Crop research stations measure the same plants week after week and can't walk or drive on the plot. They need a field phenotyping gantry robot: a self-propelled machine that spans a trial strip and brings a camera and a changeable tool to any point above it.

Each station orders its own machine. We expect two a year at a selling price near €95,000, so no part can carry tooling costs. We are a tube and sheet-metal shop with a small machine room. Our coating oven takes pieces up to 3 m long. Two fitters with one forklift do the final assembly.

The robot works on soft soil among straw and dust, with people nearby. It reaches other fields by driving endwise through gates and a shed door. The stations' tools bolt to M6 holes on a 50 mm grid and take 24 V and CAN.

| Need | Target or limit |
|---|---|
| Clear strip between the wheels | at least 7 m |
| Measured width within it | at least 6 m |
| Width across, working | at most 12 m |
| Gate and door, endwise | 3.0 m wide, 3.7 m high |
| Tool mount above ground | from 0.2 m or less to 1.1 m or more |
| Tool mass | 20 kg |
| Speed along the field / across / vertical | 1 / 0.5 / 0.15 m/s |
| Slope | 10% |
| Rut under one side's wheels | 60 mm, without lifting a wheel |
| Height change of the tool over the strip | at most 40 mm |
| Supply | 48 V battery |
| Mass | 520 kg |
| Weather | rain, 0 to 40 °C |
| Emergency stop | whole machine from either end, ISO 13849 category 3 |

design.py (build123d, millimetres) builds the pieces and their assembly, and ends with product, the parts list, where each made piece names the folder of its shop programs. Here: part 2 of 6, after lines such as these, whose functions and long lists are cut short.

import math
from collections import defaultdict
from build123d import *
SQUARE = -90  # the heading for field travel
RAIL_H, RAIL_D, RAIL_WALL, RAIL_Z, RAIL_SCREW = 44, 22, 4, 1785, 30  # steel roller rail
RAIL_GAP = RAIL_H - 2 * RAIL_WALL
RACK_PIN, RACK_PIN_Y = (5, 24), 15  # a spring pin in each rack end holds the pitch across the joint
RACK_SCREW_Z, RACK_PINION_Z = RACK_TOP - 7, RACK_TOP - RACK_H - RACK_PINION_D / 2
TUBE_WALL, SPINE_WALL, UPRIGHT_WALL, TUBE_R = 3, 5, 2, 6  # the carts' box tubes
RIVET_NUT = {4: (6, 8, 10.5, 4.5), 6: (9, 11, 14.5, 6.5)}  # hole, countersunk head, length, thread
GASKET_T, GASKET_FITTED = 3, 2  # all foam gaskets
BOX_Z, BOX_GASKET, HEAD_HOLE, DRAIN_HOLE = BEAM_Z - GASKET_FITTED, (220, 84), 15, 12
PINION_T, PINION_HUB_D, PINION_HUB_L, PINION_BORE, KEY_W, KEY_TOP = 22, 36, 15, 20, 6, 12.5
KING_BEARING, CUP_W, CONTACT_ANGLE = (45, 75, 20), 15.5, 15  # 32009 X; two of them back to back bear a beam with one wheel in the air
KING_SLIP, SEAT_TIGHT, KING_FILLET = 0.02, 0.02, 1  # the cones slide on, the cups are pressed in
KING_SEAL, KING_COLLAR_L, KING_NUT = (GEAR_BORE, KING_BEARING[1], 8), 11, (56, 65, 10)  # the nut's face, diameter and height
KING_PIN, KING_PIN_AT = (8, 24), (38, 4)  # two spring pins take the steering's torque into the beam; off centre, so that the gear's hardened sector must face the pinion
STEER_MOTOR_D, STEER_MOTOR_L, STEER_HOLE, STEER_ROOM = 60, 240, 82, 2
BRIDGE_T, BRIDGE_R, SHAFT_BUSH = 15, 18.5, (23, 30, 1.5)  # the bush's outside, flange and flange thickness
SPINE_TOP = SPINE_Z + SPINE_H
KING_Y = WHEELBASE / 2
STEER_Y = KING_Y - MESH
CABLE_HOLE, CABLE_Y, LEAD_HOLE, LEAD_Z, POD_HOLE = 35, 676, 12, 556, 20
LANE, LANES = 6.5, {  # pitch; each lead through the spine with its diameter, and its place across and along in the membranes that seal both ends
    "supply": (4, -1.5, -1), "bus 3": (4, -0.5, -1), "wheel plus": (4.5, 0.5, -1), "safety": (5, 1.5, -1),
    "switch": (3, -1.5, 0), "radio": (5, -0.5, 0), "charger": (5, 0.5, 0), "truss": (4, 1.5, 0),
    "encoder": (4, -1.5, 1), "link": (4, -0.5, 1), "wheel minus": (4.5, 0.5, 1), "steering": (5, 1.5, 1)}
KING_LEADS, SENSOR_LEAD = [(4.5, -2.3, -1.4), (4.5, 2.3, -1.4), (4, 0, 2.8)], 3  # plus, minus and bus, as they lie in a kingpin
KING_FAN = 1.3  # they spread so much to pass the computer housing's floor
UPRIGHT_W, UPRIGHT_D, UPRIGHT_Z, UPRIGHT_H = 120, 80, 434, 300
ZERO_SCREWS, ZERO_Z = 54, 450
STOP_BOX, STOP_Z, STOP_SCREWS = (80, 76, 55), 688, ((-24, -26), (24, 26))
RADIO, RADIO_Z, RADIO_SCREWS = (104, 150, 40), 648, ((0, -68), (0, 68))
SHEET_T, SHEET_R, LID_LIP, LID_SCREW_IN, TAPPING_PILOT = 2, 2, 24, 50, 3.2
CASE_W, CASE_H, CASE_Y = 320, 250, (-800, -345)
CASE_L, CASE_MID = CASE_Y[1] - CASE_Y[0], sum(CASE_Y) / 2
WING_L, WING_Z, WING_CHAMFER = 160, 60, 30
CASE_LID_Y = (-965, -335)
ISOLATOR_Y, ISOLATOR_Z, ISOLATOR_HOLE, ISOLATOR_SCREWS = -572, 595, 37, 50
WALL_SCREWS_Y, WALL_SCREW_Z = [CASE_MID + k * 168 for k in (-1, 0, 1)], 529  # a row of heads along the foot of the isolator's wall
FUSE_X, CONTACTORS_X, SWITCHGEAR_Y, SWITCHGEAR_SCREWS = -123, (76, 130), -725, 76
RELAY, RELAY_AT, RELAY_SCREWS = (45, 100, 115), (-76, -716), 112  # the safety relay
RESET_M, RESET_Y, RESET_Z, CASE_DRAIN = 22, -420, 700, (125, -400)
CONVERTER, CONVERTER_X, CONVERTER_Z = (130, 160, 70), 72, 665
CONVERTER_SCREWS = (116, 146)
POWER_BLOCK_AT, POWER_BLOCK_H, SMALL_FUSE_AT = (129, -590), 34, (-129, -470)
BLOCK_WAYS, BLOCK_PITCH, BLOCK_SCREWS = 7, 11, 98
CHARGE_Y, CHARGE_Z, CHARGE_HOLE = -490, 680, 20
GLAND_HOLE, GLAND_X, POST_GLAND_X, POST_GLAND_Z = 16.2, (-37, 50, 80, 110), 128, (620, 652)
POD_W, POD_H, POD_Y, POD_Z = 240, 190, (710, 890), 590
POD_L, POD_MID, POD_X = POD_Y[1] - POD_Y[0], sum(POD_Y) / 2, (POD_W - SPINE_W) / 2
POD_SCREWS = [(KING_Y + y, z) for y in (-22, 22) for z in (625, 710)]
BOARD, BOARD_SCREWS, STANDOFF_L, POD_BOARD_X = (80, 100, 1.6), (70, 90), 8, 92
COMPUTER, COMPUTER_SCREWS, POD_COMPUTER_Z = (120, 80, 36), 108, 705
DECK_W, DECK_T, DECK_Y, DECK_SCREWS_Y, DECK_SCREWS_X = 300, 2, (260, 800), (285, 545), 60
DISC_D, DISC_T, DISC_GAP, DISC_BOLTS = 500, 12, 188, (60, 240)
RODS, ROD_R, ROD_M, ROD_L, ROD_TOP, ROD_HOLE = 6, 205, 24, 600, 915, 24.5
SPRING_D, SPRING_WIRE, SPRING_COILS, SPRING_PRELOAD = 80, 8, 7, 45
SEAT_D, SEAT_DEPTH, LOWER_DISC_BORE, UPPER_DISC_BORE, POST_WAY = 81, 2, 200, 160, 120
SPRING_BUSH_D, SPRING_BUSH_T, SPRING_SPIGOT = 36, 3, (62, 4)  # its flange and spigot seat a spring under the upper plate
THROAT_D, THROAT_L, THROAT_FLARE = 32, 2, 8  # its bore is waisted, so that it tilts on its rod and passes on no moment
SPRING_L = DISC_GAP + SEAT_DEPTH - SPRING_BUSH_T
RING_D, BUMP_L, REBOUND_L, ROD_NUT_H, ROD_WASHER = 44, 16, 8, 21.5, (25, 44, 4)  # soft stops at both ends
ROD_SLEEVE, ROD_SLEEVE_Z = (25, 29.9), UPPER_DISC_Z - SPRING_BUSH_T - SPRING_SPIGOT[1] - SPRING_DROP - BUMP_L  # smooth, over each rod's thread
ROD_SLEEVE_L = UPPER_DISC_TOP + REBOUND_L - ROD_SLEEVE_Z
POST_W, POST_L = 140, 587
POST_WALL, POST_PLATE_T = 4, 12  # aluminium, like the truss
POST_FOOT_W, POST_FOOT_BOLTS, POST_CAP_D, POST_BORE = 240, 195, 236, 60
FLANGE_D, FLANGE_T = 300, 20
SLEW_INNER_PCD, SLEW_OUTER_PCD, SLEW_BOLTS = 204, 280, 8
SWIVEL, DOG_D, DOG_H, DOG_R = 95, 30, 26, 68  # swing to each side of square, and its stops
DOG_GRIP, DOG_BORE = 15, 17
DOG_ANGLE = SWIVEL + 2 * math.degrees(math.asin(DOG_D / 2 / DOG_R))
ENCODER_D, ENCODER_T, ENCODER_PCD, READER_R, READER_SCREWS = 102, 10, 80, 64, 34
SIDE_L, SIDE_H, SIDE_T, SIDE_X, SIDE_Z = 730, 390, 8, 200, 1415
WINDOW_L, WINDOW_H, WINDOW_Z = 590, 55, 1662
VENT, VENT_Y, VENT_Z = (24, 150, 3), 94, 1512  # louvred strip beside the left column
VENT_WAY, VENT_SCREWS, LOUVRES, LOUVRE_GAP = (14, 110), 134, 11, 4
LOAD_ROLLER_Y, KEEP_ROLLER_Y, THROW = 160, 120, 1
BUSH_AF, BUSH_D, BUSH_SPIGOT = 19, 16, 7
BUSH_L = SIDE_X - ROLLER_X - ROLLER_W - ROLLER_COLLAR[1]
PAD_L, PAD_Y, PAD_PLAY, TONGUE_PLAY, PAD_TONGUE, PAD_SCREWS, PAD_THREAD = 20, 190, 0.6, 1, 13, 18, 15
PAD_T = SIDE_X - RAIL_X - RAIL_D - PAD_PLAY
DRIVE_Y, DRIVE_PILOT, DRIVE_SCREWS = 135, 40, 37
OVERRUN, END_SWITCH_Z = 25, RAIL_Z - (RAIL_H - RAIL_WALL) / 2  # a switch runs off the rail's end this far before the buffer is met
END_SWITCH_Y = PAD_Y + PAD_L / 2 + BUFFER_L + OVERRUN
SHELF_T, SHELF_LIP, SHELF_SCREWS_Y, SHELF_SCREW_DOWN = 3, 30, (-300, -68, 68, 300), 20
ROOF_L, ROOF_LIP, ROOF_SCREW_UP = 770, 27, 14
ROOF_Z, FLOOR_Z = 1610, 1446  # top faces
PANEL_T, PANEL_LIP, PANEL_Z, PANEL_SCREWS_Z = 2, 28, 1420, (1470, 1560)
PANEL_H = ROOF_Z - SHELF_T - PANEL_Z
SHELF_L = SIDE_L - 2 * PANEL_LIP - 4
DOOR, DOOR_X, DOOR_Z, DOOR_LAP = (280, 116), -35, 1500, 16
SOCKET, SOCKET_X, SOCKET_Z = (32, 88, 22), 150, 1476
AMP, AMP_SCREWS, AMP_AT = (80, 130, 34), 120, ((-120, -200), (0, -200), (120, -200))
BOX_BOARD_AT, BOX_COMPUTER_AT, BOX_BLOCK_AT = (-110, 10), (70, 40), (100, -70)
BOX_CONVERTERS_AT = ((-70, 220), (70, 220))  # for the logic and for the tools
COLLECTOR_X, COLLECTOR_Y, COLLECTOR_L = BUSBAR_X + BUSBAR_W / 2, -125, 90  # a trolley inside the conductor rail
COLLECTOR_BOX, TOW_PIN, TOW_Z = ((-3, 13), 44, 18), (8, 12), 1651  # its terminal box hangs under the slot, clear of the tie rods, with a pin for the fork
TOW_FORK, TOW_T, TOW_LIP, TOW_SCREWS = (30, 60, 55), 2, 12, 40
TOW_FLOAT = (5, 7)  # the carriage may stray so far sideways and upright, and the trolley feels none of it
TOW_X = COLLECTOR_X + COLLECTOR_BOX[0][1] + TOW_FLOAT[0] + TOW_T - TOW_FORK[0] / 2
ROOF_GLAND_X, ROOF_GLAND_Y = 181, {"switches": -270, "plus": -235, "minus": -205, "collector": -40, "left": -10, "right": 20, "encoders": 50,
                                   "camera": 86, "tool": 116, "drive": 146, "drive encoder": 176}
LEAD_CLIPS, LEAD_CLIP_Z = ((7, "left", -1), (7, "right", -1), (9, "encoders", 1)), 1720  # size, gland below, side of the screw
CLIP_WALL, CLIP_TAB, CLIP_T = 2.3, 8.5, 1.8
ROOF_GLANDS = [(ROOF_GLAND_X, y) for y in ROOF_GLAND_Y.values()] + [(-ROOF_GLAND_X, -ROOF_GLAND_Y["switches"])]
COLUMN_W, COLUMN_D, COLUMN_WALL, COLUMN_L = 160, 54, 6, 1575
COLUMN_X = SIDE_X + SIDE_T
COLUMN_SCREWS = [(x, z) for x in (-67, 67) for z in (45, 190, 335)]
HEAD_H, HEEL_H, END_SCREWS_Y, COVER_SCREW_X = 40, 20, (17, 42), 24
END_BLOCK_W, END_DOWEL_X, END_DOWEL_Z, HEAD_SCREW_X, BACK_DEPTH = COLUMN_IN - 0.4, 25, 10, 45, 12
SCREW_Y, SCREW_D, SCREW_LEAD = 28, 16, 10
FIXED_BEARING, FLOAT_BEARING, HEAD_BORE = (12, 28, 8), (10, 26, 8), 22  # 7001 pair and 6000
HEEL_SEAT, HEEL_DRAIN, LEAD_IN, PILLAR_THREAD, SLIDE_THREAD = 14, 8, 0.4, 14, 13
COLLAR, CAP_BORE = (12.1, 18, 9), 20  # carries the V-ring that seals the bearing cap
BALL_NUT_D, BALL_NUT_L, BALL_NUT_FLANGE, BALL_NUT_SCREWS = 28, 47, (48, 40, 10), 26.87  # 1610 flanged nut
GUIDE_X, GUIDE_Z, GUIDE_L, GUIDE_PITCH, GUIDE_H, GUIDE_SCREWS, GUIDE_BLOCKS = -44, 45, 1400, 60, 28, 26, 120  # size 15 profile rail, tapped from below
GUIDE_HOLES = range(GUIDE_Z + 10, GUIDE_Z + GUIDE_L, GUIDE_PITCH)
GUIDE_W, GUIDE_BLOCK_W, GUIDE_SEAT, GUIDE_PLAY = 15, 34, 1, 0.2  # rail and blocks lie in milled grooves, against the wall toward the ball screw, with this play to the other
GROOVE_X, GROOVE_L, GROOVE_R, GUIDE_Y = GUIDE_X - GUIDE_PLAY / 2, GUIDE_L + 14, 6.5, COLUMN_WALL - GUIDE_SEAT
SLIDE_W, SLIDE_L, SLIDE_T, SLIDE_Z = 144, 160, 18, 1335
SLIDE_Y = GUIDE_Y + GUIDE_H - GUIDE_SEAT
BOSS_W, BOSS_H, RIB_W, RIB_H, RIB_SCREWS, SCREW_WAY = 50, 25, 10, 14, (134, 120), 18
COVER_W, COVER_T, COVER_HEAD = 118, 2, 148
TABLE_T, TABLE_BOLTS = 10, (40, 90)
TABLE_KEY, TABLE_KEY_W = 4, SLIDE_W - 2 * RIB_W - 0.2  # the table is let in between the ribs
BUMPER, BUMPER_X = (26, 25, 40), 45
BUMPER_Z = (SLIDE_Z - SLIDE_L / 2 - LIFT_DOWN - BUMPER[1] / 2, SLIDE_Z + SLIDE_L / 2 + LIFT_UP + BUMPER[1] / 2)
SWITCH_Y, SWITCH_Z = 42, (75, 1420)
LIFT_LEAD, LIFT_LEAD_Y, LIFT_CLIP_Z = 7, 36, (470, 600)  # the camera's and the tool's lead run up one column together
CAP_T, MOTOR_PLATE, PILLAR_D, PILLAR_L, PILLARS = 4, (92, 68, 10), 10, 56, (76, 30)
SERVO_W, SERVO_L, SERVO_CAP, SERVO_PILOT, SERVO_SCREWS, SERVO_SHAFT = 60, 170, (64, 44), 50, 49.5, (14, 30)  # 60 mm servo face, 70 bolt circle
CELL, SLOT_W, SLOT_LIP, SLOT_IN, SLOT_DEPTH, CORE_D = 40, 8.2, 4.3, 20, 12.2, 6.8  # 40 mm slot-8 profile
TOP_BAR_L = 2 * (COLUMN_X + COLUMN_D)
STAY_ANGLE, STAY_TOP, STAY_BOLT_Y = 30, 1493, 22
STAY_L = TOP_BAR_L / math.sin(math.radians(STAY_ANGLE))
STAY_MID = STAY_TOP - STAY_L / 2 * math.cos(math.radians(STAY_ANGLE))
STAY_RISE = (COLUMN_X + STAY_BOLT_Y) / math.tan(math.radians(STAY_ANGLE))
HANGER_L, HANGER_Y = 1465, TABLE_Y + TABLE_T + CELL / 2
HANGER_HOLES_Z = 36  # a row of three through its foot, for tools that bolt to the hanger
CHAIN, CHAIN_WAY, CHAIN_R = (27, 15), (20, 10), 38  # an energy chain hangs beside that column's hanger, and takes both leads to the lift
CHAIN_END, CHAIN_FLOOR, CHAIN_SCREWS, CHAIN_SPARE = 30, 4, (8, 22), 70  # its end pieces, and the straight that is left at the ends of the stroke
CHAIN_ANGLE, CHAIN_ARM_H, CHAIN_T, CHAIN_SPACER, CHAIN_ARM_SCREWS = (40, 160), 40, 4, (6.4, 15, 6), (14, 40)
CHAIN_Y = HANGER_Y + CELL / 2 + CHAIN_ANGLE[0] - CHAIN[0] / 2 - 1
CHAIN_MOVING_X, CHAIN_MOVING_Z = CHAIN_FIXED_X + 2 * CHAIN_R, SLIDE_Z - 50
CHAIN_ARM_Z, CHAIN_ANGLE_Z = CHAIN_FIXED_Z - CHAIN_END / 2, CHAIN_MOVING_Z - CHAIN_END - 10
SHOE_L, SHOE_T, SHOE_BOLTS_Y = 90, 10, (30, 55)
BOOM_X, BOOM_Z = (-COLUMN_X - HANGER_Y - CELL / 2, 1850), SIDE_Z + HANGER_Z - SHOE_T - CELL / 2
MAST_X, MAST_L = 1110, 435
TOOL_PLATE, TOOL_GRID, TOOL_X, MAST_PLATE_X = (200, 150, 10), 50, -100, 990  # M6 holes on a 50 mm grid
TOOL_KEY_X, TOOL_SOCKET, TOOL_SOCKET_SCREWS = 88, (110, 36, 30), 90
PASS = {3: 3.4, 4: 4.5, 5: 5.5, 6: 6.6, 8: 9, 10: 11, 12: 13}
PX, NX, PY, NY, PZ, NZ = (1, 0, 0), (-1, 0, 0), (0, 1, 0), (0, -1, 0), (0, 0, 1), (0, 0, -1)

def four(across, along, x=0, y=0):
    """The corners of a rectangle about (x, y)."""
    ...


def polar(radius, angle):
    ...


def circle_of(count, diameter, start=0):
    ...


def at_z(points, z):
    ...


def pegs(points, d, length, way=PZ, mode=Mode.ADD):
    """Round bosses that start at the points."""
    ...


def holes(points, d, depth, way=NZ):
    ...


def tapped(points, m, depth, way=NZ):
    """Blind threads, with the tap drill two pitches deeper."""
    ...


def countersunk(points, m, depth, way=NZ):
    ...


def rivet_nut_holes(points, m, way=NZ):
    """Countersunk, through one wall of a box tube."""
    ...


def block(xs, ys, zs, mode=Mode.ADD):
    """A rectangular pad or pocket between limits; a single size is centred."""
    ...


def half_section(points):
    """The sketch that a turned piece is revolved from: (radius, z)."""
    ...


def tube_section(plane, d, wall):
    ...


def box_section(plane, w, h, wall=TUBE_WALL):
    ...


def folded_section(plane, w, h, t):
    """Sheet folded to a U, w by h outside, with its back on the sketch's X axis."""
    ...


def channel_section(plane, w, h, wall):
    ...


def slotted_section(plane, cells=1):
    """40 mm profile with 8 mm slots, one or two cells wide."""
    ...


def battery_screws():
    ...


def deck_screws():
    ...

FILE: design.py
def upright(side, unit_screws, unit_z, pod_screws=()):
    """Carries a unit on its front; the rear one holds the computer housing on its inner side."""
    with BuildPart() as tube:
        extrude(box_section(Plane.XY, UPRIGHT_W, UPRIGHT_D, UPRIGHT_WALL), UPRIGHT_H)
        holes([(x, -UPRIGHT_D / 2, ZERO_Z - UPRIGHT_Z) for x in (-ZERO_SCREWS / 2, ZERO_SCREWS / 2)], PASS[6], UPRIGHT_WALL, PY)
        rivet_nut_holes([(x, -UPRIGHT_D / 2, unit_z + z - UPRIGHT_Z) for x, z in unit_screws], 4, PY)
        holes([(-side * UPRIGHT_W / 2, -UPRIGHT_D / 4, LEAD_Z - UPRIGHT_Z)], LEAD_HOLE, UPRIGHT_WALL, (side, 0, 0))
        if pod_screws:
            rivet_nut_holes([(-side * UPRIGHT_W / 2, y - KING_Y, z - UPRIGHT_Z) for y, z in pod_screws], 6, (side, 0, 0))
    return tube.part


def make_front_upright_left():
    return upright(-1, STOP_SCREWS, STOP_Z)


def make_front_upright_right():
    return upright(1, STOP_SCREWS, STOP_Z)


def make_rear_upright_left():
    return upright(-1, RADIO_SCREWS, RADIO_Z, POD_SCREWS)


def make_rear_upright_right():
    return upright(1, RADIO_SCREWS, RADIO_Z, POD_SCREWS)


def make_deck():
    with BuildPart() as deck:
        with BuildSketch():
            RectangleRounded(DECK_W, DECK_Y[1] - DECK_Y[0], 6, align=(Align.CENTER, Align.MIN))
        extrude(amount=DECK_T)
        holes([(x, y - DECK_Y[0], DECK_T) for x, y in deck_screws()], PASS[6], DECK_T)
        holes([(0, STEER_Y - DECK_Y[0], DECK_T)], STEER_HOLE + STEER_ROOM, DECK_T)
        holes([(0, CABLE_Y - DECK_Y[0], DECK_T)], CABLE_HOLE, DECK_T)
    return deck.part


def lid_screws(length):
    """Along a box from its middle, and down from its rim."""
    return [(y, LID_LIP - SHEET_T - 9) for y in (LID_SCREW_IN - length / 2, length / 2 - LID_SCREW_IN)]


def unit_screws(x, y, apart=SWITCHGEAR_SCREWS):
    return [(x, y + way * apart / 2) for way in (-1, 1)]


def switchgear_screws():
    switches = [p for x in (FUSE_X, *CONTACTORS_X) for p in unit_screws(x, SWITCHGEAR_Y)]
    return switches + unit_screws(*RELAY_AT, RELAY_SCREWS) + unit_screws(*POWER_BLOCK_AT, BLOCK_SCREWS) + unit_screws(*SMALL_FUSE_AT)


def socket_screws(across=SOCKET_X, z=SOCKET_Z):
    return [(across, z + way * (SOCKET[1] / 2 - 7)) for way in (-1, 1)]


def enclosure(side):
    """Floor and sides of the battery enclosure, about the middle of its floor; the side away from the upright runs on as a wing."""
    front, rim = -CASE_L / 2, CASE_H - SHEET_R
    wing = [(front, WING_Z), (front - WING_L + WING_CHAMFER, WING_Z), (front - WING_L, WING_Z + WING_CHAMFER), (front - WING_L, rim - WING_CHAMFER),
            (front - WING_L + WING_CHAMFER, rim), (front, rim)]
    with BuildPart() as case:
        extrude(folded_section(Plane.XZ, CASE_W, rim, SHEET_T), CASE_L / 2, both=True)
        with BuildSketch(Plane.YZ.offset(-side * (CASE_W - SHEET_T) / 2)):
            Polygon(*wing, align=None)
        extrude(amount=SHEET_T / 2, both=True)
        holes([(x, y - CASE_MID, SHEET_T) for x, y in battery_screws()], PASS[6], SHEET_T)
        holes([(x, y - CASE_MID, SHEET_T) for x, y in switchgear_screws()], PASS[5], SHEET_T)
        holes([(0, -STEER_Y - CASE_MID, SHEET_T)], STEER_HOLE + STEER_ROOM, SHEET_T)
        holes([(0, -CABLE_Y - CASE_MID, SHEET_T)], CABLE_HOLE, SHEET_T)
        holes([(CASE_DRAIN[0], CASE_DRAIN[1] - CASE_MID, SHEET_T)], DRAIN_HOLE, SHEET_T)
        holes([(-side * CASE_W / 2, RESET_Y - CASE_MID, RESET_Z - SPINE_TOP)], RESET_M + 0.2, SHEET_T, (side, 0, 0))
        holes([(-CASE_W / 2, ISOLATOR_Y - CASE_MID, ISOLATOR_Z - SPINE_TOP)], ISOLATOR_HOLE, SHEET_T, PX)
        holes([(-CASE_W / 2, ISOLATOR_Y - CASE_MID, ISOLATOR_Z - SPINE_TOP + z) for z in (-ISOLATOR_SCREWS / 2, ISOLATOR_SCREWS / 2)], PASS[5], SHEET_T, PX)
        holes([(-CASE_W / 2, y, CASE_H - down) for y, down in lid_screws(CASE_L)], TAPPING_PILOT, CASE_W, PX)
        holes([(-CASE_W / 2, y - CASE_MID, WALL_SCREW_Z - SPINE_TOP) for y in WALL_SCREWS_Y], PASS[5], SHEET_T, PX)
        if side < 0:  # the near cart has a socket for an outside charger
            holes([(CASE_W / 2, CHARGE_Y - CASE_MID, CHARGE_Z - SPINE_TOP)], CHARGE_HOLE, SHEET_T, NX)
            holes([(CASE_W / 2, y - CASE_MID, z - SPINE_TOP) for y, z in socket_screws(CHARGE_Y, CHARGE_Z)], TAPPING_PILOT, SHEET_T, NX)
    return case.part


def make_enclosure_left():
    return enclosure(-1)


def make_enclosure_right():
    return enclosure(1)


def wall_outline(w, h):
    """An end wall that stands inside a folded U of w by h; Y is the height above the U's underside. A gasket lies on it."""
    with BuildSketch() as outline:
        with Locations((0, SHEET_T)):
            Rectangle(w - 2 * SHEET_T, h - SHEET_T - GASKET_FITTED, align=(Align.CENTER, Align.MIN))
        fillet(outline.vertices().group_by(Axis.Y)[0], SHEET_R)
    return outline.sketch


def make_enclosure_front():
    with BuildPart() as wall:
        extrude(wall_outline(CASE_W, CASE_H), SHEET_T)
        holes(at_z(four(*CONVERTER_SCREWS, CONVERTER_X, CONVERTER_Z - SPINE_TOP), SHEET_T), TAPPING_PILOT, SHEET_T)
        holes([(x, LEAD_Z - SPINE_TOP, SHEET_T) for x in GLAND_X], GLAND_HOLE, SHEET_T)
    return wall.part


def make_enclosure_back():
    with BuildPart() as wall:
        extrude(wall_outline(CASE_W, CASE_H), SHEET_T)
        holes([(x, z - SPINE_TOP, SHEET_T) for x in (-POST_GLAND_X, POST_GLAND_X) for z in POST_GLAND_Z], GLAND_HOLE, SHEET_T)
    return wall.part


def box_lid(w, length, ys):
    """Its underside lies on z = 0; it reaches over ys from the middle of a box of w by length."""
    with BuildPart() as lid:
        extrude(folded_section(Plane((0, ys[0], SHEET_T), x_dir=PX, z_dir=PY), w + 2 * SHEET_T, LID_LIP, SHEET_T), ys[1] - ys[0])
        fillet(lid.edges().filter_by(Axis.X).group_by(Axis.Z)[0], 8)
        holes([(-w / 2 - SHEET_T, y, -down) for y, down in lid_screws(length)], PASS[4], w + 2 * SHEET_T, PX)
    return lid.part


def make_enclosure_lid():
    return box_lid(CASE_W, CASE_L, [y - CASE_MID for y in CASE_LID_Y])


POD_TRUNK, POD_KING, POD_SENSOR, POD_DRAIN = (92, 735), (0, KING_Y), (-25, 805), (165, 870)  # in its floor: away from the upright, and along the spine


def computer_housing(side):
    """About the middle of its floor; the wall on that side lies against the rear upright."""
    with BuildPart() as pod:
        extrude(folded_section(Plane.XZ, POD_W, POD_H - SHEET_R, SHEET_T), POD_L / 2, both=True)
        holes([(side * POD_X, STEER_Y - POD_MID, SHEET_T)], STEER_MOTOR_D + 2 * STEER_ROOM, SHEET_T)
        for (x, y), d in ((POD_TRUNK, CABLE_HOLE), (POD_KING, POD_HOLE), (POD_SENSOR, LEAD_HOLE), (POD_DRAIN, DRAIN_HOLE)):
            holes([(side * (POD_X - x), y - POD_MID, SHEET_T)], d, SHEET_T)
        holes(at_z(four(*BOARD_SCREWS, side * (POD_X - POD_BOARD_X), 0), SHEET_T), 4.2, SHEET_T)
        holes([(side * POD_W / 2, y - POD_MID, z - POD_Z) for y, z in POD_SCREWS], PASS[6], SHEET_T, (-side, 0, 0))
        holes([(-side * POD_W / 2, y, POD_COMPUTER_Z - POD_Z) for y in (-COMPUTER_SCREWS / 2, COMPUTER_SCREWS / 2)], PASS[4], SHEET_T, (side, 0, 0))
        holes([(-POD_W / 2, y, POD_H - down) for y, down in lid_screws(POD_L)], TAPPING_PILOT, POD_W, PX)
    return pod.part


def make_computer_housing_left():
    return computer_housing(-1)


def make_computer_housing_right():
    return computer_housing(1)


def make_housing_wall():
    with BuildPart() as wall:
        extrude(wall_outline(POD_W, POD_H), SHEET_T)
    return wall.part


def make_housing_lid():
    return box_lid(POD_W, POD_L, (-POD_L / 2 - 5, POD_L / 2 + 5))


def bare_board():
    w, d, t = BOARD
    with BuildPart() as board:
        with BuildSketch():
            Rectangle(w, d)
        extrude(amount=t)
        holes(at_z(four(*BOARD_SCREWS), t), 3.2, t)
    return board.part


def make_cart_board():
    return bare_board()


def make_carriage_board():
    return bare_board()


# ---------------------------------------------------------------- made pieces: sprung post
def rod_places():
    return circle_of(RODS, 2 * ROD_R)


def spring_disc(rod_hole, bolts, bolt_hole, bore):
    with BuildPart() as disc:
        with BuildSketch():
            Circle(DISC_D / 2)
            Circle(bore / 2, mode=Mode.SUBTRACT)
        extrude(amount=DISC_T)
        holes(at_z(rod_places(), DISC_T), rod_hole, DISC_T)
        holes(at_z(bolts, DISC_T), bolt_hole, DISC_T)
    return disc.part


def make_lower_spring_plate():
    with BuildPart() as plate:
        add(spring_disc(ROD_HOLE, four(*DISC_BOLTS), PASS[10], LOWER_DISC_BORE))
        holes(at_z(rod_places(), DISC_T), SEAT_D, SEAT_DEPTH)
    return plate.part


def make_upper_spring_plate():
    return spring_disc(SPRING_BUSH_D, four(POST_FOOT_BOLTS, POST_FOOT_BOLTS), 10, UPPER_DISC_BORE)


def throat(z):
    return THROAT_D / 2 + (abs(z - DISC_T / 2) - THROAT_L / 2) * math.tan(math.radians(THROAT_FLARE)), z


BUSH_TOP, BUSH_FOOT, BUSH_NECK_R = DISC_T - 0.5, -SPRING_BUSH_T - SPRING_SPIGOT[1], SPRING_BUSH_D / 2 + 0.04
BUSH_NECK = [(BUSH_NECK_R - 0.4, BUSH_TOP), (BUSH_NECK_R, BUSH_TOP - 1), (BUSH_NECK_R, 0), (SPRING_D / 2, 0)]
BUSH_SEAT = [(SPRING_SPIGOT[0] / 2 - 1, BUSH_FOOT), (SPRING_SPIGOT[0] / 2, BUSH_FOOT + 1), (SPRING_SPIGOT[0] / 2, -SPRING_BUSH_T), (SPRING_D / 2, -SPRING_BUSH_T)]
BUSH_BORE = [throat(z) for z in (BUSH_TOP, (DISC_T + THROAT_L) / 2, (DISC_T - THROAT_L) / 2, BUSH_FOOT)]


def make_spring_bush():
    """Its flange lies under the upper plate, at z = 0, where the spring keeps it."""
    with BuildPart() as bush:
        revolve(half_section([*BUSH_NECK, *reversed(BUSH_SEAT), *reversed(BUSH_BORE)]), Axis.Z)
    return bush.part


ROD_SLEEVE_OUTSIDE = [(ROD_SLEEVE[1] / 2 - 0.5, ROD_SLEEVE_L), (ROD_SLEEVE[1] / 2, ROD_SLEEVE_L - 2), (ROD_SLEEVE[1] / 2, 0)]


def make_rod_sleeve():
    """It has play on its rod, finds its place in the bush, and is then clamped there between two nuts, which sets the spring's preload."""
    with BuildPart() as tube:
        revolve(half_section([(ROD_SLEEVE[0] / 2, ROD_SLEEVE_L), *ROD_SLEEVE_OUTSIDE, (ROD_SLEEVE[0] / 2, 0)]), Axis.Z)
    return tube.part


def make_post_spring():
    with BuildPart() as spring:
        extrude(tube_section(Plane.XY, SPRING_D, SPRING_WIRE), SPRING_L)
    return spring.part


def make_post():
    with BuildPart() as post:
        extrude(box_section(Plane.XY, POST_W, POST_W, POST_WALL), POST_L)
    return post.part


def make_post_foot():
    with BuildPart() as foot:
        with BuildSketch():
            RectangleRounded(POST_FOOT_W, POST_FOOT_W, 15)
            Circle(POST_WAY / 2, mode=Mode.SUBTRACT)
        extrude(amount=POST_PLATE_T)
        holes(at_z(four(POST_FOOT_BOLTS, POST_FOOT_BOLTS), POST_PLATE_T), PASS[10], POST_PLATE_T)
    return foot.part


def make_post_cap():
    with BuildPart() as cap:
        extrude(tube_section(Plane.XY, POST_CAP_D, (POST_CAP_D - POST_WAY) / 2), POST_PLATE_T)
        holes(at_z(circle_of(SLEW_BOLTS, SLEW_INNER_PCD, 22.5), POST_PLATE_T), PASS[8], POST_PLATE_T)
    return cap.part


def swivel_stops():
    return [polar(DOG_R, -SQUARE + way * DOG_ANGLE) for way in (1, -1)]


DOG_OUTSIDE = [(DOG_D / 2 - 1, DOG_H), (DOG_D / 2, DOG_H - 1), (DOG_D / 2, 0)]
DOG_INSIDE = [(DOG_BORE / 2, DOG_H), (DOG_BORE / 2, DOG_GRIP), (PASS[10] / 2, DOG_GRIP)]


def make_swivel_stop():
    """Two stand on the post's flange, and the one under the truss swings between them."""
    with BuildPart() as stop:
        revolve(half_section([*DOG_OUTSIDE, (PASS[10] / 2, 0), *reversed(DOG_INSIDE)]), Axis.Z)
    return stop.part


def make_post_flange():
    with BuildPart() as flange:
        extrude(tube_section(Plane.XY, FLANGE_D, (FLANGE_D - POST_BORE) / 2), FLANGE_T)
        holes(at_z(circle_of(SLEW_BOLTS, SLEW_INNER_PCD, 22.5), FLANGE_T), PASS[8], FLANGE_T)
        holes(at_z(swivel_stops(), FLANGE_T), 10, FLANGE_T)
        tapped([(x, -READER_R, FLANGE_T) for x in (-READER_SCREWS / 2, READER_SCREWS / 2)], 4, 12)
    return flange.part


# ---------------------------------------------------------------- made pieces: carriage
def roller_places():
    """Along the truss from the carriage's middle, and the way its eccentric is turned: load rollers down, retaining rollers up."""
    return [(end * y, way) for end in (-1, 1) for y, way in ((LOAD_ROLLER_Y, -1), (KEEP_ROLLER_Y, 1))]


def pad_screws():
    return four(2 * PAD_Y, PAD_SCREWS, 0, RAIL_Z)


def lead_clip_screws():
    return [(ROOF_GLAND_Y[gland] + way * (d / 2 + CLIP_TAB), LEAD_CLIP_Z) for d, gland, way in LEAD_CLIPS]


PANEL_SCREW_Y = SIDE_L / 2 - PANEL_LIP + 9


def vent_screws(y=VENT_Y, z=VENT_Z):
    return [(y, z + way * VENT_SCREWS / 2) for way in (-1, 1)]


def side_plate(drive):
    """X runs along the truss, Y is the height above its lower edge, +Z faces outward."""
    def on(points):
        return [(y, z - SIDE_Z, SIDE_T) for y, z in points]

    shelves = [(y, z) for y in SHELF_SCREWS_Y for z in (ROOF_Z + ROOF_SCREW_UP, FLOOR_Z - SHELF_SCREW_DOWN)]
    panels = [(end * PANEL_SCREW_Y, z) for end in (-1, 1) for z in PANEL_SCREWS_Z]
    with BuildPart() as plate:
        with BuildSketch():
            RectangleRounded(SIDE_L, SIDE_H, 5, align=(Align.CENTER, Align.MIN))
            with Locations((0, WINDOW_Z - SIDE_Z)):
                RectangleRounded(WINDOW_L, WINDOW_H, 20, mode=Mode.SUBTRACT)
            if not drive:
                with Locations((VENT_Y, VENT_Z - SIDE_Z)):
                    RectangleRounded(*VENT_WAY, 4, mode=Mode.SUBTRACT)
        extrude(amount=SIDE_T)
        holes(on((y, RAIL_Z) for y, _ in roller_places()), BUSH_D, SIDE_T)
        holes(on(pad_screws()), PASS[5], SIDE_T)
        holes(on(shelves + panels + [(-x, SIDE_Z + z) for x, z in (*COLUMN_SCREWS, (BUMPER_X, BUMPER_Z[0]))]), 6, SIDE_T)
        if drive:
            holes(on([(DRIVE_Y, RACK_PINION_Z)]), DRIVE_PILOT + 0.3, SIDE_T)
            holes(on(four(DRIVE_SCREWS, DRIVE_SCREWS, DRIVE_Y, RACK_PINION_Z)), PASS[5], SIDE_T)
            holes(on((y, END_SWITCH_Z) for y in (-END_SWITCH_Y, END_SWITCH_Y)), 12, SIDE_T)
            holes(on(lead_clip_screws()), 5, SIDE_T)
        else:
            holes(on(vent_screws()), 4, SIDE_T)
    return plate.part


def make_side_plate():
    return side_plate(False)


def make_drive_side_plate():
    return side_plate(True)


def make_eccentric_bush():
    """Its shoulder lies on z = 0; turning the hexagon sets a roller against its track."""
    with BuildPart() as bush:
        with BuildSketch():
            RegularPolygon(BUSH_AF / 2, 6, major_radius=False)
        extrude(amount=-BUSH_L)
        pegs([(0, 0, 0)], BUSH_D - 0.04, BUSH_SPIGOT)
        holes([(THROW, 0, BUSH_SPIGOT)], 10.1, BUSH_L + BUSH_SPIGOT)
    return bush.part


PAD_H, PAD_TONGUE_H = 40, RAIL_GAP - 2 * TONGUE_PLAY


def make_guide_pad():
    """Its shoulders guide the carriage sideways on the rail's edges; its tongue clears straw off the tracks and meets the buffers."""
    with BuildPart() as pad:
        with BuildSketch():
            Rectangle(PAD_L, PAD_H)
        extrude(amount=PAD_T)
        with BuildSketch(Plane.XY.offset(PAD_T)):
            Rectangle(PAD_L, PAD_TONGUE_H)
        extrude(amount=PAD_TONGUE)
        tapped([(0, y, 0) for y in (-PAD_SCREWS / 2, PAD_SCREWS / 2)], 5, PAD_THREAD, PZ)
    return pad.part


def tow_screws(x=TOW_X, y=COLLECTOR_Y):
    return unit_screws(x, y, TOW_SCREWS)


def make_tow_fork():
    """Stands on the roof. The collector's pin lies in its upright slot, so that it passes on nothing but the pull along the rail."""
    w, length, h = TOW_FORK
    with BuildPart() as fork:
        extrude(folded_section(Plane.XZ, w, h, TOW_T), length / 2, both=True)
        block((-w, 0), length, (TOW_LIP, h), Mode.SUBTRACT)
        with BuildSketch(Plane.YZ):
            with Locations((0, h)):
                SlotCenterToCenter(2 * (ROOF_Z + h - TOW_Z + TOW_FLOAT[1]), TOW_PIN[0] + 0.5, rotation=90)
        extrude(amount=w, mode=Mode.SUBTRACT)
        chamfer(fork.edges().filter_by(Axis.X).group_by(Axis.Z)[-1], 3)
        holes(at_z(tow_screws(0, 0), TOW_T), PASS[4], TOW_T)
    return fork.part

def make_carriage_roof():
    """Its underside lies on z = 0. The lips stand up against the side plates, so rain runs off over the ends, which overhang the panels."""
    with BuildPart() as roof:
        extrude(folded_section(Plane.XZ, 2 * SIDE_X, ROOF_LIP, SHELF_T), ROOF_L / 2, both=True)
        holes([(-SIDE_X, y, SHELF_T + ROOF_SCREW_UP) for y in SHELF_SCREWS_Y], PASS[6], 2 * SIDE_X, PX)
        holes(at_z(ROOF_GLANDS, SHELF_T), GLAND_HOLE, SHELF_T)
        holes(at_z(tow_screws(), SHELF_T), PASS[4], SHELF_T)
    return roof.part


def floor_screws():
    amps = [(x, y + way * AMP_SCREWS / 2) for x, y in AMP_AT for way in (-1, 1)]
    computer = [(BOX_COMPUTER_AT[0] + way * COMPUTER_SCREWS / 2, BOX_COMPUTER_AT[1]) for way in (-1, 1)]
    return amps + computer + [p for at in BOX_CONVERTERS_AT for p in four(*CONVERTER_SCREWS, *at)]


def make_carriage_floor():
    """A channel between the side plates, its top on z = 0; its tongues reach between the end panels' flanges."""
    with BuildPart() as tray:
        extrude(folded_section(Plane((0, 0, 0), x_dir=PX, z_dir=PY), 2 * SIDE_X, SHELF_LIP, SHELF_T), SHELF_L / 2, both=True)
        block(2 * SIDE_X - 8 * SHELF_T, SIDE_L - 2 * PANEL_T, (-SHELF_T, 0))
        holes([(-SIDE_X, y, -SHELF_SCREW_DOWN) for y in SHELF_SCREWS_Y], PASS[6], 2 * SIDE_X, PX)
        holes(at_z(floor_screws(), 0), PASS[4], SHELF_T)
        holes(at_z(four(*BOARD_SCREWS, *BOX_BOARD_AT), 0), 4.2, SHELF_T)
        holes(at_z(unit_screws(*BOX_BLOCK_AT, BLOCK_SCREWS), 0), PASS[5], SHELF_T)
    return tray.part


def door_screws():
    return four(DOOR[0] - DOOR_LAP, DOOR[1] - DOOR_LAP, DOOR_X, DOOR_Z)


def make_end_panel():
    """Its face lies on y = 0 and its lower edge on z = 0; the flanges point to +Y."""
    with BuildPart() as panel:
        extrude(folded_section(Plane.XY, 2 * SIDE_X, PANEL_LIP, PANEL_T), PANEL_H)
        with BuildSketch(Plane.XZ):
            with Locations((DOOR_X, DOOR_Z - PANEL_Z)):
                RectangleRounded(DOOR[0] - 2 * DOOR_LAP, DOOR[1] - 2 * DOOR_LAP, 6)
            with Locations((SOCKET_X, SOCKET_Z - PANEL_Z)):
                RectangleRounded(SOCKET[0] - 12, SOCKET[1] / 2, 3)
        extrude(amount=-PANEL_T, mode=Mode.SUBTRACT)
        holes([(x, 0, z - PANEL_Z) for x, z in door_screws() + socket_screws()], TAPPING_PILOT, PANEL_T, PY)
        holes([(-SIDE_X, SIDE_L / 2 - PANEL_SCREW_Y, z - PANEL_Z) for z in PANEL_SCREWS_Z], PASS[6], 2 * SIDE_X, PX)
    return panel.part


def make_service_door():
    with BuildPart() as door:
        with BuildSketch():
            RectangleRounded(*DOOR, 4)
        extrude(amount=PANEL_T)
        holes([(x - DOOR_X, z - DOOR_Z, PANEL_T) for x, z in door_screws()], PASS[4], PANEL_T)
    return door.part


# ---------------------------------------------------------------- made pieces: lift
def on_back(x, y, z):
    """A pair of holes in the back of the column, or of a block whose foot is at z."""
    return [(-x, y, z + END_DOWEL_Z), (x, y, z + END_DOWEL_Z)]


def make_column():
    """One wall of its groove keeps the rail straight. The end blocks are screwed in with their seats in line with it, then reamed with the column and dowelled."""
    w = COLUMN_W / 2
    with BuildPart() as column:
        extrude(channel_section(Plane.XY, COLUMN_W, COLUMN_D, COLUMN_WALL), COLUMN_L)
        holes([(x, 0, z) for x, z in COLUMN_SCREWS], PASS[6], COLUMN_WALL, PY)
        with BuildSketch(Plane.XZ.offset(-COLUMN_WALL)):
            with Locations((GROOVE_X, GUIDE_Z + GUIDE_L / 2)):
                RectangleRounded(GUIDE_W + GUIDE_PLAY, GROOVE_L, GROOVE_R)
        extrude(amount=GUIDE_SEAT, mode=Mode.SUBTRACT)
        countersunk([(GUIDE_X, 0, z) for z in GUIDE_HOLES], 5, COLUMN_WALL, PY)
        holes(on_back(END_DOWEL_X, 0, 0) + on_back(END_DOWEL_X, 0, COLUMN_L - HEAD_H), 6, COLUMN_WALL, PY)
        holes(on_back(HEAD_SCREW_X, 0, COLUMN_L - HEAD_H), PASS[6], COLUMN_WALL, PY)
        holes([(BUMPER_X, 0, z) for z in BUMPER_Z], PASS[6], COLUMN_WALL, PY)
        holes([(-w, y, COLUMN_L - HEAD_H / 2) for y in END_SCREWS_Y], PASS[8], COLUMN_W, PX)
        holes([(-w, y, HEEL_H / 2) for y in END_SCREWS_Y], PASS[6], COLUMN_W, PX)
        holes([(-w, STAY_BOLT_Y, STAY_MID + STAY_RISE)], PASS[8], COLUMN_WALL, PX)
        holes([(w, STAY_BOLT_Y, STAY_MID - STAY_RISE)], PASS[8], COLUMN_WALL, NX)
        holes([(w, SWITCH_Y, z) for z in SWITCH_Z], 12, COLUMN_WALL, NX)
    return column.part


def make_chain_column():
    with BuildPart() as column:
        add(make_column())
        holes([(-COLUMN_W / 2, LIFT_LEAD_Y - LIFT_LEAD - CLIP_TAB, z) for z in LIFT_CLIP_Z], 5, COLUMN_WALL, PX)
        holes([(-COLUMN_W / 2, y, CHAIN_ARM_Z) for y in CHAIN_ARM_SCREWS], 6, COLUMN_WALL, PX)
    return column.part


def make_chain_arm():
    """Holds the chain's fixed end out past the lift's table. X runs out from the column's back, Y up from the arm's middle."""
    with BuildPart() as arm:
        with BuildSketch():
            with Locations((CHAIN_T, 0)):
                RectangleRounded(CHAIN_Y + CHAIN[0] / 2 - CHAIN_T, CHAIN_ARM_H, 5, align=(Align.MIN, Align.CENTER))
        extrude(amount=CHAIN_T)
        holes([(x, 0, CHAIN_T) for x in CHAIN_ARM_SCREWS], PASS[6], CHAIN_T)
        holes([(CHAIN_Y, CHAIN_END / 2 - down, CHAIN_T) for down in CHAIN_SCREWS], PASS[4], CHAIN_T)
    return arm.part


def make_chain_angle():
    """Lies under two of the hanger's bolts, in place of their washers, and holds the chain's moving end; its corner is the Z axis."""
    leg, length = CHAIN_ANGLE
    with BuildPart() as angle:
        block((0, leg), (0, CHAIN_T), (0, length))
        block((0, CHAIN_T), (0, leg), (0, length))
        holes([(TABLE_BOLTS[0] / 2 - CHAIN_MOVING_X - CHAIN[1] / 2, CHAIN_T, SLIDE_Z - CHAIN_ANGLE_Z + way * TABLE_BOLTS[1] / 2) for way in (-1, 1)], PASS[8], CHAIN_T, NY)
        holes([(CHAIN_T, CHAIN_Y - HANGER_Y - CELL / 2, CHAIN_MOVING_Z - CHAIN_ANGLE_Z - down) for down in CHAIN_SCREWS], PASS[4], CHAIN_T, NX)
    return angle.part


BLOCK_BACK = COLUMN_WALL - SCREW_Y


def end_block(height, m):
    """Closes the column at one end; the ball screw's axis is its Z."""
    with BuildPart() as end:
        block(END_BLOCK_W, (BLOCK_BACK, COLUMN_D - SCREW_Y), (0, height))
        holes(on_back(END_DOWEL_X, BLOCK_BACK, 0), 6, BACK_DEPTH, PY)
        for side in (-1, 1):
            tapped([(side * END_BLOCK_W / 2, y - SCREW_Y, height / 2) for y in END_SCREWS_Y], m, 2 * m + 2, (-side, 0, 0))
        tapped([(x, COLUMN_D - SCREW_Y, height / 2) for x in (-COVER_SCREW_X, COVER_SCREW_X)], 4, 10, NY)
    return end.part


def make_head_block():
    with BuildPart() as head:
        add(end_block(HEAD_H, 8))
        holes([(0, 0, HEAD_H)], HEAD_BORE, HEAD_H)
        holes([(0, 0, HEAD_H)], FIXED_BEARING[1], 2 * FIXED_BEARING[2])
        chamfer(head.edges().filter_by(GeomType.CIRCLE).group_by(Axis.Z)[-1], LEAD_IN)
        tapped(at_z(four(*PILLARS), HEAD_H), 5, PILLAR_THREAD)
        tapped(on_back(HEAD_SCREW_X, BLOCK_BACK, 0), 6, BACK_DEPTH, PY)
    return head.part


def make_heel_block():
    with BuildPart() as heel:
        add(end_block(HEEL_H, 6))
        holes([(0, 0, HEEL_H)], FLOAT_BEARING[1], HEEL_SEAT)
        holes([(0, 0, HEEL_H)], HEEL_DRAIN, HEEL_H)
        chamfer(heel.edges().filter_by(GeomType.CIRCLE).group_by(Axis.Z)[-1], LEAD_IN)
    return heel.part


def make_bearing_cap():
    with BuildPart() as cap:
        with BuildSketch():
            RectangleRounded(MOTOR_PLATE[0], 44, 4)
            Circle(CAP_BORE / 2, mode=Mode.SUBTRACT)
        extrude(amount=CAP_T)
        holes(at_z(four(*PILLARS), CAP_T), PASS[5], CAP_T)
    return cap.part


COLLAR_OUTSIDE = [(COLLAR[1] / 2 - 0.5, COLLAR[2]), (COLLAR[1] / 2, COLLAR[2] - 0.5), (COLLAR[1] / 2, 0)]


def make_seal_collar():
    with BuildPart() as collar:
        revolve(half_section([(COLLAR[0] / 2, COLLAR[2]), *COLLAR_OUTSIDE, (COLLAR[0] / 2, 0)]), Axis.Z)
    return collar.part


def make_motor_pillar():
    with BuildPart() as pillar:
        extrude(tube_section(Plane.XY, PILLAR_D, (PILLAR_D - PASS[5]) / 2), PILLAR_L)
    return pillar.part


def make_motor_plate():
    w, d, t = MOTOR_PLATE
    with BuildPart() as plate:
        with BuildSketch():
            RectangleRounded(w, d, 4)
        extrude(amount=t)
        holes([(0, 0, t)], SERVO_PILOT + 0.05, t)
        holes(at_z(four(*PILLARS) + four(SERVO_SCREWS, SERVO_SCREWS), t), PASS[5], t)
    return plate.part


def guide_screws():
    return [p for z in (-GUIDE_BLOCKS / 2, GUIDE_BLOCKS / 2) for p in four(GUIDE_SCREWS, GUIDE_SCREWS, GUIDE_X, z)]


NUT_Y, GUIDE_SINK = SCREW_Y - SLIDE_Y, 6.5


def make_lift_slide():
    """The face that is grooved for the guide blocks is y = 0; the ribs reach out past the cover; the ball nut comes in from below."""
    with BuildPart() as slide:
        with BuildSketch():
            Rectangle(SLIDE_W, SLIDE_T + RIB_H, align=(Align.CENTER, Align.MIN))
            Rectangle(BOSS_W, BOSS_H, align=(Align.CENTER, Align.MAX))
            with Locations((0, SLIDE_T)):
                Rectangle(SLIDE_W - 2 * RIB_W, RIB_H, align=(Align.CENTER, Align.MIN), mode=Mode.SUBTRACT)
            with Locations((GROOVE_X, 0)):
                Rectangle(GUIDE_BLOCK_W + GUIDE_PLAY, GUIDE_SEAT, align=(Align.CENTER, Align.MIN), mode=Mode.SUBTRACT)
        extrude(amount=SLIDE_L / 2, both=True)
        holes([(0, NUT_Y, -SLIDE_L / 2)], SCREW_WAY, SLIDE_L, PZ)
        holes([(0, NUT_Y, -SLIDE_L / 2)], BALL_NUT_D + 0.4, BALL_NUT_L + 1, PZ)
        tapped(at_z(four(BALL_NUT_SCREWS, BALL_NUT_SCREWS, 0, NUT_Y), -SLIDE_L / 2), 5, SLIDE_THREAD, PZ)
        holes([(x, SLIDE_T, z) for x, z in guide_screws()], PASS[4], SLIDE_T, NY)
        holes([(x, SLIDE_T, z) for x, z in guide_screws()], 8, GUIDE_SINK, NY)
        tapped([(x, SLIDE_T + RIB_H, z) for x, z in four(*RIB_SCREWS)], 5, SLIDE_THREAD, NY)
    return slide.part


def cover_screws():
    return [(x, z) for x in (-COVER_SCREW_X, COVER_SCREW_X) for z in (HEEL_H / 2, COLUMN_L - HEAD_H / 2)]


def make_column_cover():
    with BuildPart() as cover:
        with BuildSketch():
            Rectangle(COVER_W, COLUMN_L, align=(Align.CENTER, Align.MIN))
            with Locations((0, COLUMN_L)):
                Rectangle(COLUMN_W, COVER_HEAD, align=(Align.CENTER, Align.MAX))
        extrude(amount=COVER_T)
        holes(at_z(cover_screws(), COVER_T), PASS[4], COVER_T)
    return cover.part


def make_lift_table():
    with BuildPart() as table:
        with BuildSketch():
            RectangleRounded(COLUMN_W, SLIDE_L, 4)
        extrude(amount=TABLE_T)
        for side in (-1, 1):
            block((side * TABLE_KEY_W / 2, side * COLUMN_W / 2), SLIDE_L, (0, TABLE_KEY), Mode.SUBTRACT)
        holes(at_z(four(*RIB_SCREWS), TABLE_T), PASS[5], TABLE_T)
        holes(at_z(four(*TABLE_BOLTS), TABLE_T), 8, TABLE_T)
    return table.part


CORE_TAP = 24


def make_lift_hanger():
    with BuildPart() as hanger:
        extrude(slotted_section(Plane.XY, 2), HANGER_L)
        holes([(x, CELL / 2, z) for x, z in four(*TABLE_BOLTS, 0, HANGER_L - SLIDE_L / 2)], PASS[8], CELL, NY)
        holes([(k * CELL / 2, CELL / 2, HANGER_HOLES_Z) for k in (-1, 0, 1)], PASS[8], CELL, NY)
        holes([(x, 0, 0) for x in (-CELL / 2, CELL / 2)], 8, CORE_TAP, PZ)
    return hanger.part


def make_boom_shoe():
    """About the hanger's axis; the countersinks are on its underside."""
    with BuildPart() as shoe:
        with BuildSketch():
            with Locations((0, CELL / 2)):
                RectangleRounded(2 * CELL, SHOE_L, 3, align=(Align.CENTER, Align.MAX))
        extrude(amount=SHOE_T)
        countersunk([(x, 0, 0) for x in (-CELL / 2, CELL / 2)], 8, SHOE_T, PZ)
        holes([(0, y - HANGER_Y, SHOE_T) for y in SHOE_BOLTS_Y], 8, SHOE_T)
    return shoe.part


def make_top_bar():
    with BuildPart() as bar:
        extrude(slotted_section(Plane.YZ), TOP_BAR_L / 2, both=True)
        holes([(side * (COLUMN_X + y), CELL / 2, 0) for side in (-1, 1) for y in END_SCREWS_Y], PASS[8], CELL, NY)
    return bar.part


STAY_BOLT = (COLUMN_X + STAY_BOLT_Y) / math.sin(math.radians(STAY_ANGLE))


def make_column_stay():
    """Along X; both ends are cut to stand upright."""
    cos, sin = polar(1, STAY_ANGLE)
    with BuildPart() as stay:
        extrude(slotted_section(Plane.YZ), STAY_L / 2 + CELL, both=True)
        for end in (-1, 1):
            split(bisect_by=Plane((end * STAY_L / 2, 0, 0), z_dir=(end * sin, 0, end * cos)), keep=Keep.BOTTOM)
        holes([(x, CELL / 2, 0) for x in (-STAY_BOLT, STAY_BOLT)], PASS[8], CELL, NY)
    return stay.part


def boom_bolts():
    return [side * (COLUMN_X + y) for side in (-1, 1) for y in SHOE_BOLTS_Y]


def make_boom():
    with BuildPart() as boom:
        extrude(slotted_section(Plane.YZ.offset(BOOM_X[0])), BOOM_X[1] - BOOM_X[0])
        holes([(x, 0, CELL / 2) for x in (*boom_bolts(), MAST_X)], PASS[8], CELL)
    return boom.part


def make_mast():
    with BuildPart() as mast:
        extrude(slotted_section(Plane.XY), MAST_L)
        holes([(0, 0, 0)], 8, CORE_TAP, PZ)
        holes([(0, 0, MAST_L)], 8, CORE_TAP)
    return mast.part


def make_tool_plate():
    """Two dowels key it to the boom's slot; two more reamed holes locate the tool."""
    w, d, t = TOOL_PLATE
    with BuildPart() as plate:
        with BuildSketch():
            RectangleRounded(w, d, 8)
            with GridLocations(TOOL_GRID, TOOL_GRID, 4, 3):
                Circle(3, mode=Mode.SUBTRACT)
        extrude(amount=t)
        countersunk([(-TOOL_GRID, 0, 0), (TOOL_GRID, 0, 0)], 8, t, PZ)
        holes([(-TOOL_KEY_X, 0, t), (TOOL_KEY_X, 0, t), (0, -TOOL_GRID, t), (0, TOOL_GRID, t)], 8, t)
    return plate.part


# ---------------------------------------------------------------- standard parts
CAP_HEAD = {3: (5.5, 2.5), 4: (7, 3), 5: (8.5, 4), 6: (10, 5), 8: (13, 6), 10: (16, 8)}  # diameter, key
BUTTON_HEAD = {4: (7.6, 2.2, 2.5), 5: (9.5, 2.75, 3), 6: (10.5, 3.3, 4), 8: (14, 4.4, 5), 10: (17.5, 5.5, 6)}  # diameter, height, key
NUT = {4: (7, 3.2), 5: (8, 4.7), 6: (10, 5.2), 8: (13, 6.8), 10: (16, 8.4), 12: (18, 10.8), 16: (24, 14.8), 24: (36, ROD_NUT_H)}  # across flats, height
NYLON_COLLAR = {4: 1.8, 5: 1.5, 6: 1.8, 8: 2.4, 10: 3, 12: 3.6, 16: 4.8, 24: 7.2}


def hexagon(across, z):
    with BuildSketch(Plane.XY.offset(z)) as section:
        RegularPolygon(across / 2, 6, major_radius=False)
    return section.sketch


def screw_with(head, m, length, key):
    """head: (radius, z) from the shank up to the top face."""
    top = head[-1][1]
    with BuildPart() as screw:
        revolve(half_section([(0, -length), (m / 2 - 0.5, -length), (m / 2, 0.5 - length), *head, (0, top)]), Axis.Z)
        extrude(hexagon(key, top), -0.35 * m, mode=Mode.SUBTRACT)
    return screw.part


def cap_screw(m, length):
    d, key = CAP_HEAD[m]
    return screw_with([(m / 2, 0), (d / 2, 0), (d / 2, 0.9 * m), (d / 2 - 0.1 * m, m)], m, length, key)


def button_screw(m, length):
    d, h, key = BUTTON_HEAD[m]
    return screw_with([(m / 2, 0), (d / 2, 0), (d / 2, 0.15 * h), (0.45 * d, 0.4 * h), (0.62 * key, h)], m, length, key)


def countersunk_screw(m, length):
    return screw_with([(m / 2, -0.62 * m), (1.12 * m, 0)], m, length, BUTTON_HEAD[m][2])


def set_screw(m, length):
    return screw_with([(m / 2, 0)], m, length, m / 2)


def tapping_screw(d, length):
    with BuildPart() as screw:
        revolve(half_section([(0, -length), (0.4, -length), (d / 2, 0.8 * d - length), (d / 2, 0), (4, 0), (4, 2), (2.6, 3.5), (0, 3.5)]), Axis.Z)
    return screw.part


def nut(m):
    across, h = NUT[m]
    with BuildPart() as hex_nut:
        extrude(hexagon(across, 0), h)
        holes([(0, 0, h)], m, h)
    return hex_nut.part


def lock_nut(m):
    across, h = NUT[m]
    with BuildPart() as hex_nut:
        extrude(hexagon(across, 0), h)
        pegs([(0, 0, h)], across - 1, NYLON_COLLAR[m])
        holes([(0, 0, 0)], m, h + NYLON_COLLAR[m], PZ)
    return hex_nut.part


def ring(bore, d, h, z=0):
    with BuildPart() as piece:
        extrude(tube_section(Plane.XY.offset(z), d, (d - bore) / 2), h)
    return piece.part


def rod(d, length):
    with BuildPart() as piece:
        pegs([(0, 0, 0)], d, abs(length), PZ if length > 0 else NZ)
        chamfer(piece.edges().filter_by(GeomType.CIRCLE), 0.5)
    return piece.part


def dowel(d, length):
    with BuildPart() as pin:
        pegs([(0, 0, 0)], d, length)
        chamfer(pin.edges(), d / 10)
    return pin.part


def spring_pin(d, length, wall):
    """As fitted, with its slit shut."""
    with BuildPart() as pin:
        add(dowel(d, length))
        holes([(0, 0, 0)], d - 2 * wall, length, PZ)
    return pin.part


def make_spring_pin():
    return spring_pin(*KING_PIN, 1.5)


def make_rack_spring_pin():
    return spring_pin(*RACK_PIN, 1)


def make_slot_nut():
    """Slot 8, M8; it bears under the profile's lips at z = 0."""
    side = [(3.9, 1.2), (3.9, 0), (6.75, 0), (6.75, -4), (4.35, -6.4)]
    with BuildPart() as piece:
        with BuildSketch(Plane.YZ.offset(-8)):
            Polygon(*side[::-1], *[(-y, z) for y, z in side], align=None)
        extrude(amount=22)
        holes([(0, 0, 1.2)], 8, 7.6)
    return piece.part


def make_shaft_bush():
    """Its flange lies on z = 0."""
    d, flange, t = SHAFT_BUSH
    bore = PINION_BORE / 2 + 0.03
    with BuildPart() as bush:
        revolve(half_section([(bore + 0.4, t), (flange / 2, t), (flange / 2, 0), (d / 2, 0), (d / 2, 1.2 - BRIDGE_T), (d / 2 - 0.7, -BRIDGE_T), (bore, -BRIDGE_T), (bore, t - 0.4)]), Axis.Z)
    return bush.part


def v_ring(shaft, size):
    """Stretched by 2% on its shaft; the lip runs on a face at z = 0. size: the height of its section."""
    section = [(0, 1), (0, 4.5), (3, 4.5), (3, 2.2), (1.4, 1.8), (4, 0.3), (3.8, -0.2), (1, 1)]
    with BuildPart() as seal:
        revolve(half_section([(shaft / 2 + (out * size / 4 if out > 0 else -shaft / 90), max(z * size / 4, -0.2)) for out, z in section]), Axis.Z)
    return seal.part


def ball_track(bore, d, width, play):
    r = bore / 2 + 0.2 * (d - bore) + play
    low, high, ridge = 0.3 * width - play, 0.7 * width + play, r + 0.1 * (d - bore)
    return [(r, 0), (r, low), (ridge, low), (ridge, high), (r, high), (r, width)]


def inner_ring(bore, d, width):
    with BuildPart() as inner:
        revolve(half_section([(bore / 2, 0), *ball_track(bore, d, width, 0), (bore / 2, width)]), Axis.Z)
    return inner.part


def outer_ring(bore, d, width):
    with BuildPart() as outer:
        revolve(half_section([(d / 2, 0), (d / 2, width), *reversed(ball_track(bore, d, width, 0.02))]), Axis.Z)
    return outer.part


def cup_track(z, play=0):
    """The raceway of a kingpin bearing, whose cone has its back on z = 0."""
    return KING_BEARING[1] / 2 - 2 - (z - KING_BEARING[2] + CUP_W) * math.tan(math.radians(CONTACT_ANGLE)) - play, z


def make_kingpin_bearing_cup():
    _, d, w = KING_BEARING
    with BuildPart() as cup:
        revolve(half_section([(d / 2, w - CUP_W), (d / 2, w - KING_FILLET), (d / 2 - KING_FILLET, w), cup_track(w), cup_track(w - CUP_W)]), Axis.Z)
    return cup.part


def make_kingpin_bearing_cone():
    """With its rollers and cage, as one solid."""
    r, w = KING_BEARING[0] / 2, KING_BEARING[2]
    rollers = [(r + 7, 2), cup_track(w - CUP_W - 1, 0.02), cup_track(w - 1.5, 0.02), (r + 4, w - 1.5)]
    with BuildPart() as cone:
        revolve(half_section([(r, KING_FILLET), (r + KING_FILLET, 0), (r + 7, 0), *rollers, (r + 4, w), (r, w)]), Axis.Z)
    return cone.part


def make_kingpin_seal():
    """Its closed face lies on z = 0, toward the weather."""
    r, outside, w = KING_SEAL[0] / 2, KING_SEAL[1] / 2 + 0.03, KING_SEAL[2]
    lips = [(r + 2.5, 2), (r + 2.5, w - 1.5), (r + 0.6, w - 1), (r - 0.2, w - 2.5), (r + 0.7, 2), (r - 0.1, 0.3), (r + 1, 0)]
    with BuildPart() as seal:
        revolve(half_section([(outside, 0), (outside, w - 1), (outside - 0.5, w), (outside - 2, w), (outside - 2, 2), *lips]), Axis.Z)
    return seal.part


def make_gland():
    with BuildPart() as gland:
        revolve(half_section([(0, -8), (8, -8), (8, 1), (7.6, 1), (7.6, 5.5), (10.6, 5.5), (10.6, 19), (7.6, 25), (0, 25)]), Axis.Z)
        extrude(hexagon(19, 0), 3.5)
        holes([(0, 0, 25)], 10, 33)
    return gland.part


def thin_nut(m, across, h):
    with BuildPart() as piece:
        extrude(hexagon(across, 0), h)
        holes([(0, 0, 0)], m, h, PZ)
    return piece.part


def rivet_nut(m):
    """Its head lies flush at z = 0. Setting folds its neck to a collar behind the wall; drawn as sold."""
    d, head, length, thread = RIVET_NUT[m]
    inside = [(m / 2 + 0.4, 0), (m / 2 + 0.4, thread - length), (m / 2, thread - length), (m / 2, -length)]
    with BuildPart() as piece:
        revolve(half_section([*inside, (d / 2, -length), (d / 2, (d - head) / 2), (head / 2, 0)]), Axis.Z)
    return piece.part


def p_clip(d):
    """The lead runs along Y, the screw is at +X. Band and rubber liner are one solid."""
    with BuildPart() as clip:
        extrude(tube_section(Plane((0, 0, d / 2 + CLIP_WALL), z_dir=PY), d + 2 * CLIP_WALL - 0.2, CLIP_WALL - 0.1), 6, both=True)
        block((-2, d / 2 + CLIP_TAB + 6), 12, (0, CLIP_T))
        holes([(d / 2 + CLIP_TAB, 0, CLIP_T)], 5.3, CLIP_T)
    return clip.part


def cable_tie(depth, leads):
    """Round a profile of that depth and the leads on its +Y face."""
    top, r = depth / 2 + LIFT_LEAD, leads * LIFT_LEAD / 2
    with BuildPart() as tie:
        with BuildSketch() as bundle:
            Polygon((-CELL / 2, depth / 2), (-CELL / 2, -depth / 2), (CELL / 2, -depth / 2), (CELL / 2, depth / 2), (r, top), (-r, top), align=None)
            inside = bundle.sketch_local
            offset(amount=1.3)
            add(inside, mode=Mode.SUBTRACT)
        extrude(amount=2.4, both=True)
    return tie.part


def lanes(*but):
    return [(d, LANE * across, LANE * along) for name, (d, across, along) in LANES.items() if name not in but]


GROMMETS = {  # hole, panel, and the leads that its membrane is pierced for
    "Sensor grommet": (LEAD_HOLE, SHEET_T, [(SENSOR_LEAD, 0, 0)]),
    "Kingpin grommet": (POD_HOLE, SHEET_T, [(d, KING_FAN * x, KING_FAN * y) for d, x, y in KING_LEADS]),
    "Trunk grommet": (CABLE_HOLE, SHEET_T, lanes("radio", "charger")),
    "Near spine grommet": (CABLE_HOLE, SHEET_T + SPINE_WALL, lanes("charger")),
    "Far spine grommet": (CABLE_HOLE, SHEET_T + SPINE_WALL, lanes())}
